**Kick-off: single-port SFP+ cage with status lights**

Our switch and network-card customers need a shielded cage for one hot-plugged SFP+ module. It must also bring the light of two board LEDs to the front panel. We plan 500,000 a year. It is a cheap product, bought by the port, so cost matters a great deal.

**It must fit (datum: cage mouth and top of board)**
- Module: SFF-8432 bay, 14.00 x 8.95 mm inside, in a cage 48.7 mm long outside. A seated module ends 47.5 mm behind the mouth. The post under it is 2.65 mm wide and 0.65 mm deep, and its front face is 2.45 to 2.65 mm behind the mouth.
- Board: 1.57 mm thick, INF-8074 pattern of 20 holes, 0.85 to 1.05 mm, side rows 14.25 mm apart. The host's connector needs the underside open from 34 mm back.
- Panel: cut-out 15.45 x 10.4 mm, lower edge 0.23 mm below the board's top, rear face 3.5 mm behind the mouth. Ports repeat every 16.25 mm.
- Lights: panel holes of 2.54 mm, 5.84 mm apart, 12.6 mm above the board. The LEDs, up to 1 mm tall, sit 51.8 mm back and 4.8 mm either side of centre.

**Targets**
- Hold a latched module against 90 N; release with 7 N or less at the latch.
- Push a released module out with 11.5 to 22 N.
- Earth to the panel on all four sides.
- Let the host's air cool a 1.5 W module; roof openings no more than 3 mm across.
- Reach no more than 65 mm behind the mouth and 15 mm above the board; weigh 7 g at most.
- Work from -40 to +85 °C, for at least 100 matings.

The maker produces small connector hardware. Its moulds open in one straight line, without slides, and its folding tools bend a whole edge at once. Hand work must stay at a few seconds per cage.

**Design reasoning**

**What the port has to carry**

Three loads matter: 90 N on the module's post, towards the user; the latch's repeated release stroke; and the 11.5 to 22 N that pushes the module out. The board takes the first through its holes. Even over only seventeen tails of 0.6 x 0.25 mm, 90 N is 90/(17 x 0.15) = 35 MPa, so the tails aren't critical. The latch is.

Room is tight at the panel. The cut-out is 1.45 mm wider than the bay, which leaves 0.725 mm a side for wall and earthing spring together.

**One folded shell**

A cast body with a 0.6 mm wall would leave 0.125 mm for the spring. Folded strip does better. A separate base and lid would need a second blank and two joined edges, so I fold one blank into a sleeve with a single seam.

The hole rows set the thickness. They are 14.25 mm apart and the bay is 14.00 mm wide, so a 0.25 mm wall has its middle exactly over the holes and its tails hang straight. Strip of 0.4 mm would also bring the shell from about 4.5 to 7.2 g, past the limit by itself.

The material is hard-rolled nickel silver, CuNi18Zn27, with a proof stress of 660 MPa, nickel plated. Inside bend radii are at least 0.25 mm across the rolling direction and 0.4 mm along it, where hard strip cracks more easily.

The seam runs low in the left wall. Two dovetails locate it and laser spots hold it. The rear wall folds down from the roof, and its two windowed ears catch on lances in the side walls.

**Twenty tails, and a fold in the way**

Each side wall carries seven tails, the rear wall three and the floor three. Four tails a side have shoulders that stand the floor 0.3 mm above the board. The floor's three tails are kinked and bulge 0.6 mm to one side. That is more than the radius of the largest hole, so they grip the hole's wall before soldering.

The two right front tails cross the fold between wall and floor, and the tool bends the whole edge. A small crease in each, about 0.4 mm proud, brings it back into its row.

**A latch cut from the floor**

A separate latch spring would need a joint, and only 0.3 mm is free under the floor. I cut a tongue from the floor instead, 5.0 mm wide, between slots 7.5 mm long. It rises into the bay. The post rides over its ridge and drops into a triangular window. The window's straight front edge is 2.73 mm long, for a 2.65 mm post.

The triangle also evens out the bending: where the load's lever is short, little metal is left beside the window. To clear the tallest post, the ridge must travel 1.35 mm. I estimate 4.6 N there. At the root that gives 6 x 4.6 x 6.75/(5.0 x 0.25²) = 596 MPa. This needs the hard strip; half-hard would take a set. It also relies on the floor around the root, which gives nearly half of the travel.

**Pushing the module back out**

A coil spring behind the module would be one more piece, in the space above the connector. Two leaves folded inward from the side walls do the job without one. Their front edges lie 46.56 mm behind the mouth, so a seated module bends them back 0.94 mm. Each leaf is 5 mm wide, tapers to 2 mm, and sits on a leg of the wall that is slit free from 44.2 mm back, so that leg and leaf bend together. I estimate 15.8 N for the pair. The leaves also hold the post against the latch window's edge.

Two small bowed tabs, 13.8 mm apart, steady the module's rear before it plugs into the connector.

**Closing the panel gap**

Spring fingers cut from the shell would be 0.25 mm thick. Stress in a bent finger grows with thickness, and I estimate 340 to 450 MPa even at 0.05 mm. Five times that is far above the shell's 660 MPa. So the fingers are a separate collar of 0.05 mm spring-hard phosphor bronze, CuSn8, proof stress 700 MPa.

The collar has five fingers on top, three on each side and three below, tied together at their free ends. At the panel's rear face they stand 0.70 mm off the side wall, where the cut-out leaves 0.475 mm, so each side finger is pressed in by about 0.22 mm. Under the latch the band is open, and the wide lower finger bridges the opening.

**Carrying the light over the roof**

Between neighbouring shells there is 16.25 - 14.5 = 1.75 mm, too little for a useful pipe and already used by the fingers. The pipes therefore run over the roof as one moulding. Two bars, 2.25 x 2.2 mm, splay apart near the rear and bend down to feet 1.2 mm above the board. In front they blend to round tips of 1.8 mm. Two bridges and a rear tie join them.

The material is clear polycarbonate. Acrylic is clearer, but brittle for a snap, and it softens not far above 85 °C.

Four legs stand on the roof. A hook under each bridge snaps into a windowed clip bent up from the roof, so nothing enters the bay. Each clip is sprung 0.05 mm against its hook and keeps the legs down.

**Tools and order of assembly**

At 500,000 a year, shell and collar each justify a progressive die. The shell's burr faces outward, away from the module. The guide comes from a polished two-plate mould. The space above each hook's barb is open, so the upper half forms its back without a slide.

1. Fold the shell and spot weld its seam.
2. Spring the collar over the mouth, against a nest that stops it 0.25 mm back, and laser weld its band.
3. Nickel plate the two together and tin the tails.
4. Hook the guide's front barb into its clip and press down the rear until it snaps.
5. The board factory sets the cage over connector and LEDs and wave solders it. The guide must stay off for any reflow.

**Check against the brief**

- Bay: met, 14.00 x 8.95 mm inside and 48.7 mm long outside. Only the latch, tabs and leaves enter it.
- Board: met, 20 tails with rows 14.25 mm apart. The floor ends 33.75 mm back at its longest.
- Retention, 90 N: to be tested. Tension beside the window is 90/(1.57 x 0.25) = 229 MPa, but the pull also bends the tongue. I estimate that it holds about 135 N.
- Release, 7 N: missed on paper with the tallest post, otherwise to be tested; estimated at 4.6 N on the ridge and 6.1 N on the window's edge. At the end of its stroke the tongue also presses the edge of the collar's lower skirt aside, by an estimated 0.16 mm and with 1.7 N, which takes the tallest post to about 6.1 + 1.7 = 7.8 N. The skirt must be softened there until the tallest post, tried with the panel on, comes free at 7 N or less, and its earthing tested with it. Cutting it further back would let the panel's edge catch on it instead of riding over.
- Push-out, 11.5 to 22 N: missed with the shortest modules, otherwise to be tested; estimated at 15.8 N for a module that ends 47.5 mm back, and at about 13 N once it has moved forward against the latch. The shortest modules get about half of that, below the target, and may need a pull on their bail. The kick-out must be redesigned to give them 11.5 N too, within the 22 N. Moving the present leaves forward isn't enough: the missing 5 N would take their legs from 6 x 7.9 x 4.07/(5.0 x 0.25²) = 617 MPa to about 810, past the strip's 660, and their bow already leaves only 0.35 mm to the next port.
- Earthing on four sides: met with the cage in its nominal place, where the panel presses the fingers in by 0.22 mm at the sides, 0.28 mm on top and 0.17 mm below. The corners between the skirts stay open. With the cage 0.125 mm off centre I estimate 640 MPa in the fingers, close to their 700; to be tested.
- Port pitch, 16.25 mm: met in the panel, at about 15.6 mm over the fingers and an estimated 15.9 mm over the leaves' legs, which bow out under a seated module. Free fingers measure 16.25 mm, so neighbours just touch until the panel is on.
- Roof openings: met. The twelve vents measure 1.7 mm. The two openings left by the clips are 1.9 x 2.0 mm, or 2.8 mm corner to corner, and 2.96 mm along the longest clear line into the 0.2 mm slits beside the clip's bend, against 3 mm allowed. They are the price of clips without extra pieces, and the reason why the clips are only 1.5 mm wide and the hooks 0.6 mm: clips 2.6 mm wide and 0.1 mm taller would leave 3.0 x 2.1 mm, or 3.7 mm corner to corner. Whether such narrow clips and hooks hold the guide has to be tested.
- Cooling: to be tested in the host's air.
- Lights: position met, with 0.37 mm around each tip and the feet 0.2 mm over the tallest LEDs. Brightness is to be tested, since the bend loses some light.
- Size: met, 54.9 mm back and 13.5 mm above the board, where 65 and 15 mm are allowed.
- Mass: met, 5.5 g of at most 7 g.
- Temperature: to be tested. At -40 °C the guide shrinks 0.06 mm more than the shell between the clips, which takes 0.03 of each clip's 0.05 mm.
- 100 matings: to be tested. I expect the latch to settle slightly on its first stroke.
- Cost: not costed. There are three pieces, and the only hand work is loading and one snap. Before release the cage must be costed, and the hand work timed against the few seconds allowed.

One condition falls on the host. At full release the tongue's ridge drops about 0.3 mm below the board's top, and its front lip more than 1 mm, so the board must stop behind the latch window and the panel's front face behind the lip. The panel's lower edge is only 0.23 mm below the board's top, so in a thick panel the tongue may touch it before the tallest post is free; this needs a trial. I still have to ask our customers how thick their panels are and where their boards begin.

The model that follows doesn't yet have the eased skirt or the redesigned kick-out. Both hold up its release, since each decides a target of the brief.

design.py (build123d, millimetres) builds the pieces and their assembly, and ends with product, the parts list, where each made piece names the folder of its shop programs. Its other words: bodies: what moves as one, the first standing still; joins: how the copies of a body hold; flexible: thin and springy; order: each copy with the way it comes from, and how far; show: about six seconds of the product at work; stands: false if it is held, hung or bolted down; mounted: what a wall, door or bench holds; bends: pressed aside as the other moves; part_of: the larger machine; limbs: a latch, tab or flap that bends as part of its piece; yearly: how many are made in a year; spec: the ratings, loads, sizes and flows of such a product; turn: leaves its place by turning.

FILE: design.py
"""Single-port SFP+ cage with solder tails, an EMI spring collar and two light pipes."""
from math import asin, cos, degrees, radians, sin, tan

from build123d import *


# Shell. The mouth is at y = 0 and the tails' tips are at z = 0. Keys: 1 right, 0 middle, -1 left.
T, BEND_R = 0.25, 0.25
GRAIN_R = 0.4  # rounder, for the bends that lie along the hard strip's rolling direction
BAY_W, BAY_H, LENGTH = 14.0, 8.95, 48.7  # SFF-8432 module bay
MODULE_W, MODULE_REAR = 13.8, 47.5  # SFF-8432: the widest module, and from the stop to the rear of a seated one
BOARD, STANDOFF = 3.0, 0.3  # top of the host board, and the floor's height above it
SIDE, BOTTOM = BAY_W / 2 + T, BOARD + STANDOFF
TOP = BOTTOM + BAY_H + 2 * T
MIDDLE, CORNER, GRAIN_CORNER = (BOTTOM + TOP) / 2, BEND_R + T, GRAIN_R + T
WALL_X, FLOOR_Z, ROOF_Z, REAR_Y = SIDE - T / 2, BOTTOM + T / 2, TOP - T / 2, LENGTH - T / 2  # middles of the walls
RELIEF, RUN_OUT, HAIRLINE = 0.2, 0.15, 0.02  # a punched slit; how far it passes a bend; a sheared or butted edge
WALL_END = LENGTH - T - RUN_OUT
VENT_D, VENT_PITCH, VENT_Y = 1.7, 10, 9.2
VENT_X = (3.55, 4.15, 4.15, 3.55)  # the two outer rows, from front to rear

# Tails: INF-8074 board footprint, 20 holes
TAIL_W, SHOULDER_W, FRONT_SHOULDER_W, SHOULDER_R = 0.6, 1.8, 2.4, 0.2
FRONT_TAILS = {1: (16.5, 26.5), -1: (11.5, 21.5)}
SHOULDER_TAILS = {1: (36.5, 46.5), -1: (31.5, 41.5)}
PLAIN_TAILS = (34.3, 39.0, 44.0)
REAR_TAIL_PITCH = 4.8
FLOOR_TAILS = ((1.45, 11.5, -1), (3.95, 31.5, -1), (-1.45, 31.5, 1))  # x, y, side of the kink
KINK_ROOT_W, KINK_ROOT_Z, KINK_W = 0.7, 2.6, 0.35
KINK = ((0.1, 2.7), (0.42, 2.0), (0.05, 1.1))  # offset and z along the kink

# Floor
FLOOR_END = {1: 33.75, 0: 30.8, -1: 29.9}
FLOOR_STEP = {1: 5.1, -1: -2.2}
WINDOW_L, WINDOW_R, NOTCH_Z = 3.4, 0.6, {1: 4.6, -1: 4.2}
WINDOW_X = {1: 3.1, -1: 3.8}  # deeper on the right, to yield the whole tail
PIN_WINDOW_W, PIN_WINDOW_Y = 2.4, (11.8, 14.6)
SEAM_Z, KEY_NECK, KEY_HEAD, KEY_H = 4.1, 2.0, 2.8, 1.2  # dovetail seam in the left wall
CREASE_Z, CREASE = 3.625, 0.565  # the right front tails take the floor's fold between two half bends

# Latch for the SFF-8432 post: 2.65 x 2.6 x 0.65, with its shoulder 2.45 to 2.65 behind the mouth
LATCH_W, LATCH_SLOT, LATCH_KINK, LATCH_ROOT, LATCH_RISE = 5.0, 0.5, 6.9, 7.5, 0.85
LATCH_KNEE, LATCH_KNEE_RISE = 1.8, 0.5  # the tongue steepens ahead of its window, so that ridge and window's edge pass the post together
LATCH_RIDGE, LATCH_LIP = 0.75, 0.1
LATCH_TRAVEL = 1.35  # at the ridge, for the window's edge to pass the tallest post; the floor round the tongue's root gives nearly half of it
LATCH_SWING = degrees(asin(LATCH_TRAVEL / (LATCH_ROOT - LATCH_RIDGE)))
CATCH_W, CATCH_Y, CATCH_R = 3.8, (2.35, 6.7), 0.35

# Kick-out leaves, side tabs, and the rear wall's ears with their lances
LEAF_Y, LEAF_CREST, LEAF_Z, LEAF_W, LEAF_TIP_W, LEAF_SLIT = 44.2, 48.15, 9.4, 5.0, 2.0, 0.3
LEAF_L, LEAF_ANGLE, KNEE_X = 3.5, 25, WALL_X - 0.9
LEAF_TIP_X, LEAF_TIP_Y = KNEE_X - LEAF_L * cos(radians(LEAF_ANGLE)), LEAF_CREST - LEAF_L * sin(radians(LEAF_ANGLE))
LEAF_SWING = degrees(asin((MODULE_REAR - LEAF_TIP_Y + T / 2) / (WALL_X - LEAF_TIP_X)))  # under a seated module
TAB_Y, TAB_Z, TAB_L, TAB_W, TAB_R = 39.35, 5.75, 2.0, 0.8, 0.75
TAB_BOW = (BAY_W - MODULE_W) / 2
EAR_Y, EAR_Z, EAR_W, EAR_GAP, FLARE_L, FLARE_ANGLE = 45.8, 4.65, 2.1, 0.05, 0.55, 15
EAR_WINDOW_Y, EAR_WINDOW_W = (46.25, 47.9), 1.3
LANCE_Y, LANCE_L, LANCE_W, LANCE_ANGLE = 47.65, 1.4, 0.9, 12

# Collar, drawn free: the SFF-8432 bezel opening, 15.45 x 10.4, bears on the fingers' ramps 3.5 behind the mouth
FOIL = 0.05
FOIL_R, CREST_R, BAND_Y, BUTT_GAP = 0.4, 2.5, (0.25, 1.6), 0.15
BOW = ((1.7, 0), (4.3, 0.93))
SKIRT_END, END_RISE = 5.7, 0.6
BOTTOM_END_RISE = 0.85
SKIRT_W, SIDE_SKIRT_W = 13.0, 8.0
SLIT_W, SLIT_Y = 0.35, (1.9, 4.8)  # the slits begin behind the root's bend
TOP_SLIT_PITCH, SIDE_SLIT_PITCH, BOTTOM_SLIT_PITCH = 2.85, 2.65, 10.2
BAND_GAP_W, BAND_GAP_Y = 7.2, 2.8  # as deep as the bezel's edge still rides over, to give the latch room

# Light guide
PIPE_PITCH, TIP_D, TIP_Y, TIP_Z, TIP_EDGE = 5.84, 1.8, 1.7, BOARD + 12.6, 0.1
BLEND_Y, SPLAY_Y, SPLAY_R = (6.5, 14.7), (39.7, 45.3), 1.0
PIPE_W, PIPE_H, DRAFT = 2.25, 2.2, 0.5
PIPE_X, PIPE_TOP = PIPE_PITCH / 2, TIP_Z + TIP_D / 2
PIPE_UNDER = PIPE_TOP - PIPE_H
ELBOW_X, ELBOW_R = (3.65, 6.0), (2.0, 5.0)
FOOT_Y, FOOT_Z = (50.1, 53.4), BOARD + 1.2  # over the host's LEDs
FOOT_LEAN = (PIPE_UNDER - FOOT_Z) * tan(radians(DRAFT))
TIE, TIE_W, TIE_Z = 1.5, 12.2, 7.75
BRIDGE_Y, BRIDGE_L, GROOVE_W, GROOVE_H = 16.8, 1.5, (2.0, 1.2), 0.7
LEG, LEG_R, LEG_Y, STATIONS = 1.25, 0.15, 19.5, (0, 18)  # bridge and legs stand twice

# A hook under each bridge snaps into a windowed clip that is bent up from the roof
CLIP_W, CLIP_SILL, CLIP_TOP, CLIP_GAP = 1.5, TOP + 0.7, TOP + 1.95, 0.05  # small, to keep the opening that each leaves in the roof within 3 mm
HOOK_W, HOOK_PLAY, HOOK_END, HOOK_LEAD = 0.6, 0.1, TOP + 0.55, 0.15  # the lead-in begins behind the bridge's face
BARB, BARB_LAND, BARB_Z = 0.4, 0.1, TOP + 1.4
RAMP, RAMP_H, PRELOAD = 0.15, 0.6, 0.05  # each clip is sprung onto a ramp at its barb's root, and holds the legs down on the roof
CLIP_WINDOW_Z = (CLIP_SILL, BARB_Z + RAMP_H * (RAMP - CLIP_GAP - PRELOAD) / RAMP)
HOOKS = ((BRIDGE_Y, -1), (BRIDGE_Y + STATIONS[1] + BRIDGE_L, 1))  # the bridges' outer faces, and the way that each barb points


def about(middle, width):
    return middle - width / 2, middle + width / 2


def cut_box(x, y, z):
    """Cuts away a box, given by two values on each axis."""
    with Locations((sum(x) / 2, sum(y) / 2, sum(z) / 2)):
        Box(*(abs(b - a) for a, b in (x, y, z)), mode=Mode.SUBTRACT)


def strip(plane, corners, width, radii=(BEND_R,), thickness=T):
    """Adds a bent strip, from the corners of its middle line and one inside radius, or one for each bend."""
    radius = [r + thickness / 2 for r in radii]
    with BuildSketch(plane) as section:
        with BuildLine():
            FilletPolyline(*corners, radius=radius if len(radii) > 1 else radius[0])
        trace(line_width=thickness)
    extrude(section.sketch, amount=width / 2, both=True)


def tails(places, root):
    """Sketches round-tipped tails that hang from the height root."""
    with Locations(*[(place, root / 2 + TAIL_W / 2) for place in places]):
        SlotOverall(root + TAIL_W, TAIL_W, rotation=90)


def make_cage():
    with BuildPart() as cage:
        # Sleeve
        with BuildSketch(Plane.XZ), Locations((0, MIDDLE)):
            RectangleRounded(2 * SIDE, TOP - BOTTOM, CORNER)
            RectangleRounded(BAY_W, BAY_H, BEND_R, mode=Mode.SUBTRACT)
        extrude(amount=-WALL_END)

        # Seam: two dovetails locate the floor's upturned edge in the left wall, and laser spots hold it
        key = ((-KEY_NECK, 0), (-KEY_HEAD, KEY_H), (KEY_HEAD, KEY_H), (KEY_NECK, 0))
        seam = [(y + w / 2, SEAM_Z + h) for y in FRONT_TAILS[1] for w, h in key]
        with BuildSketch(Plane.YZ.offset(-WALL_X)):
            with BuildLine():
                FilletPolyline((0, SEAM_Z), *seam, (FLOOR_END[-1], SEAM_Z), radius=SHOULDER_R)
            trace(line_width=HAIRLINE)
        extrude(amount=T, both=True, mode=Mode.SUBTRACT)

        # Rear wall, folded down from the roof, with three tails
        fold_y, fold_z, fold_x = LENGTH - GRAIN_CORNER - RUN_OUT, TOP - GRAIN_CORNER - RUN_OUT, SIDE - CORNER - RUN_OUT
        cut_box((-SIDE, SIDE), (fold_y, LENGTH), (fold_z, TOP))
        strip(Plane.YZ, [(fold_y, ROOF_Z), (REAR_Y, ROOF_Z), (REAR_Y, fold_z)], 2 * fold_x, (GRAIN_R,))
        with BuildSketch(Plane.XZ.offset(-REAR_Y)):
            with Locations((0, fold_z)):
                Rectangle(2 * SIDE, fold_z - BOTTOM, align=(Align.CENTER, Align.MAX))
            tails((-REAR_TAIL_PITCH, 0, REAR_TAIL_PITCH), BOTTOM)
        extrude(amount=T / 2, both=True)

        # Connector window, and all that the two side walls carry
        low = (BOTTOM, BOTTOM + CORNER)
        cut_box(FLOOR_STEP.values(), (FLOOR_END[0], WALL_END), low)
        for s in (1, -1):
            wall, across = Plane.YZ.offset(s * WALL_X), (s * BAY_W / 2, s * SIDE)
            cut_box((FLOOR_STEP[s], s * SIDE), (FLOOR_END[s], WALL_END), low)
            # Relief where the floor's bend ends
            cut_box(across, (FLOOR_END[s], FLOOR_END[s] + RELIEF), (BOTTOM, low[1] + RUN_OUT if s > 0 else NOTCH_Z[s]))

            # Floor windows, out of which the front tails are cut
            with BuildSketch(Plane.XY.offset(BOTTOM)), Locations(*[(s * SIDE, y) for y in FRONT_TAILS[s]]):
                RectangleRounded(2 * (SIDE - WINDOW_X[s]), WINDOW_L, WINDOW_R)
            extrude(amount=CORNER, mode=Mode.SUBTRACT)
            notch_w = (WINDOW_L - FRONT_SHOULDER_W) / 2
            with BuildSketch(wall), Locations(*[(y, BOTTOM) for y in FRONT_TAILS[s]]), GridLocations(WINDOW_L - notch_w, 0, 2, 1):
                SlotOverall(2 * (NOTCH_Z[s] - BOTTOM), notch_w, rotation=90)
            extrude(amount=T, both=True, mode=Mode.SUBTRACT)

            # The wall's lower edge, with shoulders and seven tails
            with BuildSketch(wall):
                with Locations((WALL_END, BOTTOM)):
                    Rectangle(WALL_END - FLOOR_END[s] - RELIEF, CORNER, align=(Align.MAX, Align.MIN))
                for places, width in ((FRONT_TAILS[s], FRONT_SHOULDER_W), (SHOULDER_TAILS[s], SHOULDER_W)):
                    with Locations(*[(y, BOARD) for y in places]):
                        RectangleRounded(width, NOTCH_Z[s] + SHOULDER_R - BOARD, SHOULDER_R, align=(Align.CENTER, Align.MIN))
                tails(FRONT_TAILS[s] + SHOULDER_TAILS[s] + PLAIN_TAILS, BOTTOM)
            extrude(amount=T / 2, both=True)

            # Tapered kick-out leaf, which holds the module's post against the latch and pushes a released module out
            x, knee, tip, rake = s * WALL_X, (s * KNEE_X, LEAF_CREST), (s * LEAF_TIP_X, LEAF_TIP_Y), radians(LEAF_ANGLE)
            root = LEAF_CREST - 2 * GRAIN_R
            cut_box(across, (root, WALL_END), about(LEAF_Z, LEAF_W + 2 * LEAF_SLIT))
            with BuildSketch(wall), Locations(((LEAF_Y + WALL_END) / 2, LEAF_Z)), GridLocations(0, LEAF_W + LEAF_SLIT, 1, 2):
                SlotOverall(WALL_END - LEAF_Y, LEAF_SLIT)
            extrude(amount=T, both=True, mode=Mode.SUBTRACT)
            strip(Plane.XY.offset(LEAF_Z), [(x, root), (x, LEAF_CREST), knee, tip], LEAF_W, (GRAIN_R,))
            with BuildSketch(Plane((*tip, LEAF_Z), x_dir=(s * cos(rake), sin(rake), 0), z_dir=(s * sin(rake), -cos(rake), 0))):
                Polygon((0, LEAF_TIP_W / 2), (LEAF_L - CORNER, LEAF_W / 2), (0, LEAF_W / 2), align=None)
                mirror(about=Plane.XZ)
            extrude(amount=T, both=True, mode=Mode.SUBTRACT)

            # Side tab, bowed inward in a punched slit: a fixed guide that narrows the module's play ahead of the connector
            root, end = TAB_Y - RUN_OUT, TAB_Y + TAB_L
            cut_box(across, (root, end + 2 * RELIEF), about(TAB_Z, TAB_W + 2 * RELIEF))
            bow = [(x, root), (x, TAB_Y), (x - s * TAB_BOW, TAB_Y + TAB_L / 2), (x, end)]
            strip(Plane.XY.offset(TAB_Z), bow, TAB_W, (TAB_R,))

            # The rear wall's ear
            ear_x, root, flare = s * (WALL_X + T + EAR_GAP), s * (SIDE - BEND_R - RUN_OUT), radians(FLARE_ANGLE)
            cut_box((root, s * SIDE), about(REAR_Y, T), (BOTTOM, EAR_Z + EAR_W / 2 + RELIEF))
            ear = [(root, REAR_Y), (ear_x, REAR_Y), (ear_x, EAR_Y), (ear_x + s * FLARE_L * sin(flare), EAR_Y - FLARE_L * cos(flare))]
            strip(Plane.XY.offset(EAR_Z), ear, EAR_W)
            cut_box(about(ear_x, T), EAR_WINDOW_Y, about(EAR_Z, EAR_WINDOW_W))

            # Lance that catches in the ear's window
            root, rise = LANCE_Y + RUN_OUT, radians(LANCE_ANGLE)
            cut_box(across, (LANCE_Y - LANCE_L - RELIEF, root), about(EAR_Z, LANCE_W + 2 * RELIEF))
            ramp = [(x, root), (x, LANCE_Y), (x + s * LANCE_L * sin(rise), LANCE_Y - LANCE_L * cos(rise))]
            strip(Plane.XY.offset(EAR_Z), ramp, LANCE_W, (GRAIN_R,))

        # Crease in the right front tails, where the floor's fold runs across them
        high, end = CREASE_Z + CREASE + RELIEF, CREASE_Z - CREASE - RELIEF
        crease = [(WALL_X, high), (WALL_X, CREASE_Z + CREASE), (WALL_X + CREASE, CREASE_Z), (WALL_X, CREASE_Z - CREASE), (WALL_X, end)]
        for y in FRONT_TAILS[1]:
            cut_box(about(WALL_X, T), about(y, FRONT_SHOULDER_W), (end, high))
            strip(Plane.XZ.offset(-y), crease, FRONT_SHOULDER_W)
            for s in (1, -1):
                cut_box(about(WALL_X, CORNER), (y + s * TAIL_W / 2, y + s * FRONT_SHOULDER_W), (0, BOARD))

        # Latch tongue with its lip and triangular window
        cut_box(about(0, LATCH_W + 2 * LATCH_SLOT), (0, LATCH_KINK + RUN_OUT), low)
        with BuildSketch(Plane.XY.offset(BOTTOM)), GridLocations(LATCH_W + LATCH_SLOT, 0, 2, 1):
            SlotOverall(2 * LATCH_ROOT, LATCH_SLOT, rotation=90)
        extrude(amount=T, mode=Mode.SUBTRACT)
        tongue = [(LATCH_KINK + RUN_OUT, 0), (LATCH_KINK, 0), (LATCH_KNEE, LATCH_KNEE_RISE), (LATCH_RIDGE, LATCH_RISE), (LATCH_LIP, 0)]
        strip(Plane.YZ, [(y, FLOOR_Z + rise) for y, rise in tongue], LATCH_W, (GRAIN_R,))
        with BuildSketch(Plane.XY.offset(BOTTOM)) as catch:
            Polygon((-CATCH_W / 2, CATCH_Y[0]), (CATCH_W / 2, CATCH_Y[0]), (0, CATCH_Y[1]), align=None)
            fillet(catch.vertices(), CATCH_R)
        extrude(amount=LATCH_RISE + T, mode=Mode.SUBTRACT)

        # Three kinked tails, bent down from the floor
        x, y, _ = FLOOR_TAILS[0]
        cut_box(about(x, PIN_WINDOW_W), PIN_WINDOW_Y, low)
        cut_box(about(x, KINK_ROOT_W + 2 * RELIEF), (y - GRAIN_CORNER, PIN_WINDOW_Y[0]), low)  # relief
        for x, y, s in FLOOR_TAILS:
            strip(Plane.YZ.offset(x), [(y - GRAIN_CORNER - RELIEF, FLOOR_Z), (y, FLOOR_Z), (y, KINK_ROOT_Z)], KINK_ROOT_W, (GRAIN_R,))
            with BuildSketch(Plane.XZ.offset(-y)):
                with BuildLine(mode=Mode.PRIVATE) as kink:
                    ThreePointArc(*[(x + s * out, z) for out, z in KINK])
                SlotArc(kink.wire(), KINK_W)
            extrude(amount=T / 2, both=True)

        # Twelve vents in three staggered rows
        with BuildSketch(Plane.XY.offset(TOP)):
            for i, x in enumerate(VENT_X):
                with Locations((0, VENT_Y + i * VENT_PITCH)), Locations((0, 0), (x, VENT_PITCH / 2), (-x, VENT_PITCH / 2)):
                    Circle(VENT_D / 2)
        extrude(amount=-T, mode=Mode.SUBTRACT)

        # Two windowed clips for the light guide
        for face, way in HOOKS:
            y = face + way * (CLIP_GAP + T / 2)
            root = y + GRAIN_CORNER - T / 2 + RUN_OUT
            cut_box(about(0, CLIP_W + 2 * RELIEF), (y - (CLIP_TOP - TOP) - RELIEF, root), (TOP - T, TOP))
            strip(Plane.YZ, [(root, ROOF_Z), (y, ROOF_Z), (y, CLIP_TOP)], CLIP_W, (GRAIN_R,))
            cut_box(about(0, HOOK_W + 2 * HOOK_PLAY), about(y, T), CLIP_WINDOW_Z)
    return cage.part


def make_emi_spring_collar():
    with BuildPart() as collar:
        # Band
        with BuildSketch(Plane.XZ.offset(-BAND_Y[0])), Locations((0, MIDDLE)):
            RectangleRounded(2 * (SIDE + FOIL), TOP - BOTTOM + 2 * FOIL, CORNER + FOIL)
            RectangleRounded(2 * SIDE, TOP - BOTTOM, CORNER, mode=Mode.SUBTRACT)
        extrude(amount=BAND_Y[0] - BAND_Y[1])

        # Four bowed skirts, slit into fingers that are tied at their free end
        for place, outward, width, slits, pitch, end_rise in (
            ((0, 0, TOP), (0, 0, 1), SKIRT_W, 4, TOP_SLIT_PITCH, END_RISE),
            ((0, 0, BOTTOM), (0, 0, -1), SKIRT_W, 2, BOTTOM_SLIT_PITCH, BOTTOM_END_RISE),
            ((SIDE, 0, MIDDLE), (1, 0, 0), SIDE_SKIRT_W, 2, SIDE_SLIT_PITCH, END_RISE),
            ((-SIDE, 0, MIDDLE), (-1, 0, 0), SIDE_SKIRT_W, 2, SIDE_SLIT_PITCH, END_RISE),
        ):
            wall = Plane(place, x_dir=(0, 1, 0), z_dir=outward)
            bow = [(y, rise + FOIL / 2) for y, rise in ((BAND_Y[1], 0), *BOW, (SKIRT_END, end_rise))]
            strip(Plane(place, x_dir=(0, 1, 0), z_dir=-wall.y_dir), bow, width, (FOIL_R, CREST_R), FOIL)
            with BuildSketch(wall), Locations((sum(SLIT_Y) / 2, 0)), GridLocations(0, pitch, 1, slits):
                SlotOverall(SLIT_Y[1] - SLIT_Y[0], SLIT_W)
            extrude(amount=2 * BOW[1][1], mode=Mode.SUBTRACT)

        # The band is open under the latch
        cut_box(about(0, BAND_GAP_W), (0, BAND_GAP_Y), (0, BOTTOM))
        # Its ends stay apart at the lower left corner, and spring open to pass over the mouth
        cut_box((-SKIRT_W / 2, -SKIRT_W / 2 - BUTT_GAP), BAND_Y, (0, BOTTOM))
    return collar.part

def make_light_guide():
    with BuildPart() as guide:
        # Right pipe: its plan, drafted, and trimmed to its side view
        inner, outer = about(PIPE_X, PIPE_W)
        ys = (BLEND_Y[0], *SPLAY_Y, FOOT_Y[1] + TIE)
        with BuildSketch(Plane.XY.offset(PIPE_TOP)) as plan:
            Polygon(*zip((outer, outer, ELBOW_X[1], ELBOW_X[1]), ys), *zip((ELBOW_X[0], ELBOW_X[0], inner, inner), ys[::-1]), align=None)
            fillet(plan.vertices().filter_by_position(Axis.Y, *SPLAY_Y), SPLAY_R)
        extrude(amount=FOOT_Z - PIPE_TOP, taper=-DRAFT)
        with BuildSketch(Plane.YZ):
            with BuildLine():
                under = FilletPolyline((BLEND_Y[1], PIPE_UNDER), (FOOT_Y[0], PIPE_UNDER), (FOOT_Y[0] + FOOT_LEAN, FOOT_Z), radius=ELBOW_R[0])
                over = FilletPolyline((BLEND_Y[1], PIPE_TOP), (FOOT_Y[1], PIPE_TOP), (FOOT_Y[1], FOOT_Z), radius=ELBOW_R[1])
                Line(under @ 0, over @ 0)
                Line(under @ 1, over @ 1)
            make_face()
        extrude(amount=TIE_W, mode=Mode.INTERSECT)

        # Round tip, blended into the bar
        square = guide.faces().sort_by(Axis.Y)[0]
        with BuildSketch(Plane.XZ.offset(-BLEND_Y[0])) as tip:
            with BuildLine():
                for start in range(45, 360, 90):
                    CenterArc((PIPE_X, TIP_Z), TIP_D / 2, start, 90)
            make_face()
        loft([tip.sketch.face(), square], ruled=True)
        extrude(tip.sketch, amount=BLEND_Y[0] - TIP_Y, dir=(0, -1, 0))
        chamfer(guide.faces().sort_by(Axis.Y)[0].edges(), TIP_EDGE)

        # Legs that stand on the roof
        with BuildSketch(Plane.XY.offset(TOP)), Locations(*[(PIPE_X, LEG_Y + y) for y in STATIONS]):
            RectangleRounded(LEG, LEG, LEG_R)
        extrude(amount=PIPE_UNDER - TOP)
        mirror(about=Plane.YZ)

        # Two grooved bridges, and the rear tie
        for y in STATIONS:
            with BuildSketch(Plane.XZ.offset(-BRIDGE_Y - y)):
                with Locations((0, PIPE_TOP)):
                    Rectangle(PIPE_PITCH, PIPE_H, align=(Align.CENTER, Align.MAX))
                    wide, narrow = GROOVE_W[0] / 2, GROOVE_W[1] / 2
                    Polygon((-wide, 0), (-narrow, -GROOVE_H), (narrow, -GROOVE_H), (wide, 0), align=None, mode=Mode.SUBTRACT)
            extrude(amount=-BRIDGE_L)
        with Locations((0, FOOT_Y[1] + TIE / 2, TIE_Z)):
            Box(TIE_W, TIE, TIE)

        # Two opposed hooks; the pipes bow between them to let the second one snap
        barb = ((-HOOK_LEAD, HOOK_END), (BARB, BARB_Z - BARB_LAND), (BARB, BARB_Z), (RAMP, BARB_Z), (0, BARB_Z + RAMP_H))
        hook = ((-BRIDGE_L, PIPE_UNDER), (-BRIDGE_L, HOOK_END), *barb)
        with BuildSketch(Plane.YZ):
            for face, way in HOOKS:
                Polygon(*[(face + way * out, z) for out, z in hook[::way]], align=None)
        extrude(amount=HOOK_W / 2, both=True)
    return guide.part


if __name__ == "__main__":
    assembly = Compound(children=[
        Location() * make_cage(),  # Cage-1
        Location() * make_emi_spring_collar(),  # EMI spring collar-1
        Location() * make_light_guide(),  # Light guide-1
    ])

product = {
    "name": "SFP+ cage with light pipes",
    "yearly": 500000,
    "pieces": {
        # Hard-rolled CuNi18Zn27 with a proof stress of 660 MPa; half-hard strip would take a set at the latch
        "Cage": {"folder": "cage", "material": "nickel silver", "finish": "nickel"},
        # Spring-hard CuSn8 with a proof stress of 700 MPa
        "EMI spring collar": {"folder": "collar", "material": "phosphor bronze", "finish": "nickel", "flexible": True},
        "Light guide": {"folder": "guide", "material": "PC", "finish": "clear"},
    },
    "bodies": {"cage": ["Cage-1", "EMI spring collar-1", "Light guide-1"]},
    "joins": [
        ["EMI spring collar-1", "Cage-1", "weld"],  # laser spots along the band, which a nest holds in place
        ["Light guide-1", "Cage-1", "snap"],
    ],
    "limbs": [  # each bends along its whole length, not about one line
        {"name": "latch", "of": "Cage-1", "at": [0, LATCH_ROOT, FLOOR_Z], "axis": [1, 0, 0], "range": [0, LATCH_SWING],
         "box": [[-(LATCH_W + LATCH_SLOT) / 2, -T, BOARD], [(LATCH_W + LATCH_SLOT) / 2, LATCH_ROOT, BOTTOM + 2 * LATCH_RISE]]},
        *[{"name": name, "of": "Cage-1", "at": [s * WALL_X, LEAF_Y, LEAF_Z], "axis": [0, 0, -s], "range": [0, LEAF_SWING],
           "box": [[min(s, s * (SIDE + T)), LEAF_Y, LEAF_Z - (LEAF_W + LEAF_SLIT) / 2], [max(s, s * (SIDE + T)), WALL_END, LEAF_Z + (LEAF_W + LEAF_SLIT) / 2]]}
          for name, s in (("right kick-out", 1), ("left kick-out", -1))],
    ],
    "bends": [["EMI spring collar-1", "Cage-1"]],  # at the end of its stroke the latch presses the lower skirt's edge aside
    "order": [
        {"put": ["Cage-1"]},
        {"put": ["EMI spring collar-1"], "from": [0, -1, 0], "travel": 8},
        {"put": ["Light guide-1"], "from": [0, 0, 1], "travel": 12,
         "turn": {"at": [0, BRIDGE_Y, CLIP_WINDOW_Z[1]], "axis": [1, 0, 0], "angle": 5}},  # front hook first
    ],
    "show": [
        {"move": {"latch": LATCH_SWING}, "seconds": 1},
        {"move": {"right kick-out": LEAF_SWING, "left kick-out": LEAF_SWING}, "seconds": 1.5},
        {"move": {"latch": 0}, "seconds": 0.5},
        {"move": {"latch": LATCH_SWING}, "seconds": 1.5},
        {"move": {"right kick-out": 0, "left kick-out": 0}, "seconds": 0.5},
        {"move": {"latch": 0}, "seconds": 1},
    ],
    "stands": False,
    "mounted": ["Cage-1"],  # by its tails, soldered in the host board
    "part_of": "network switch",
    "spec": {
        "size": [16.3, 54.9, 16.5],
        "grams": 5.5,
        "mates": [["Cage-1", "SFP cage"]],
        "loads": [{"on": "Cage-1", "newtons": 90, "way": [0, -1, 0], "at": [0, CATCH_Y[0], FLOOR_Z + LATCH_KNEE_RISE]}],  # SFF-8432 retention
    },
}
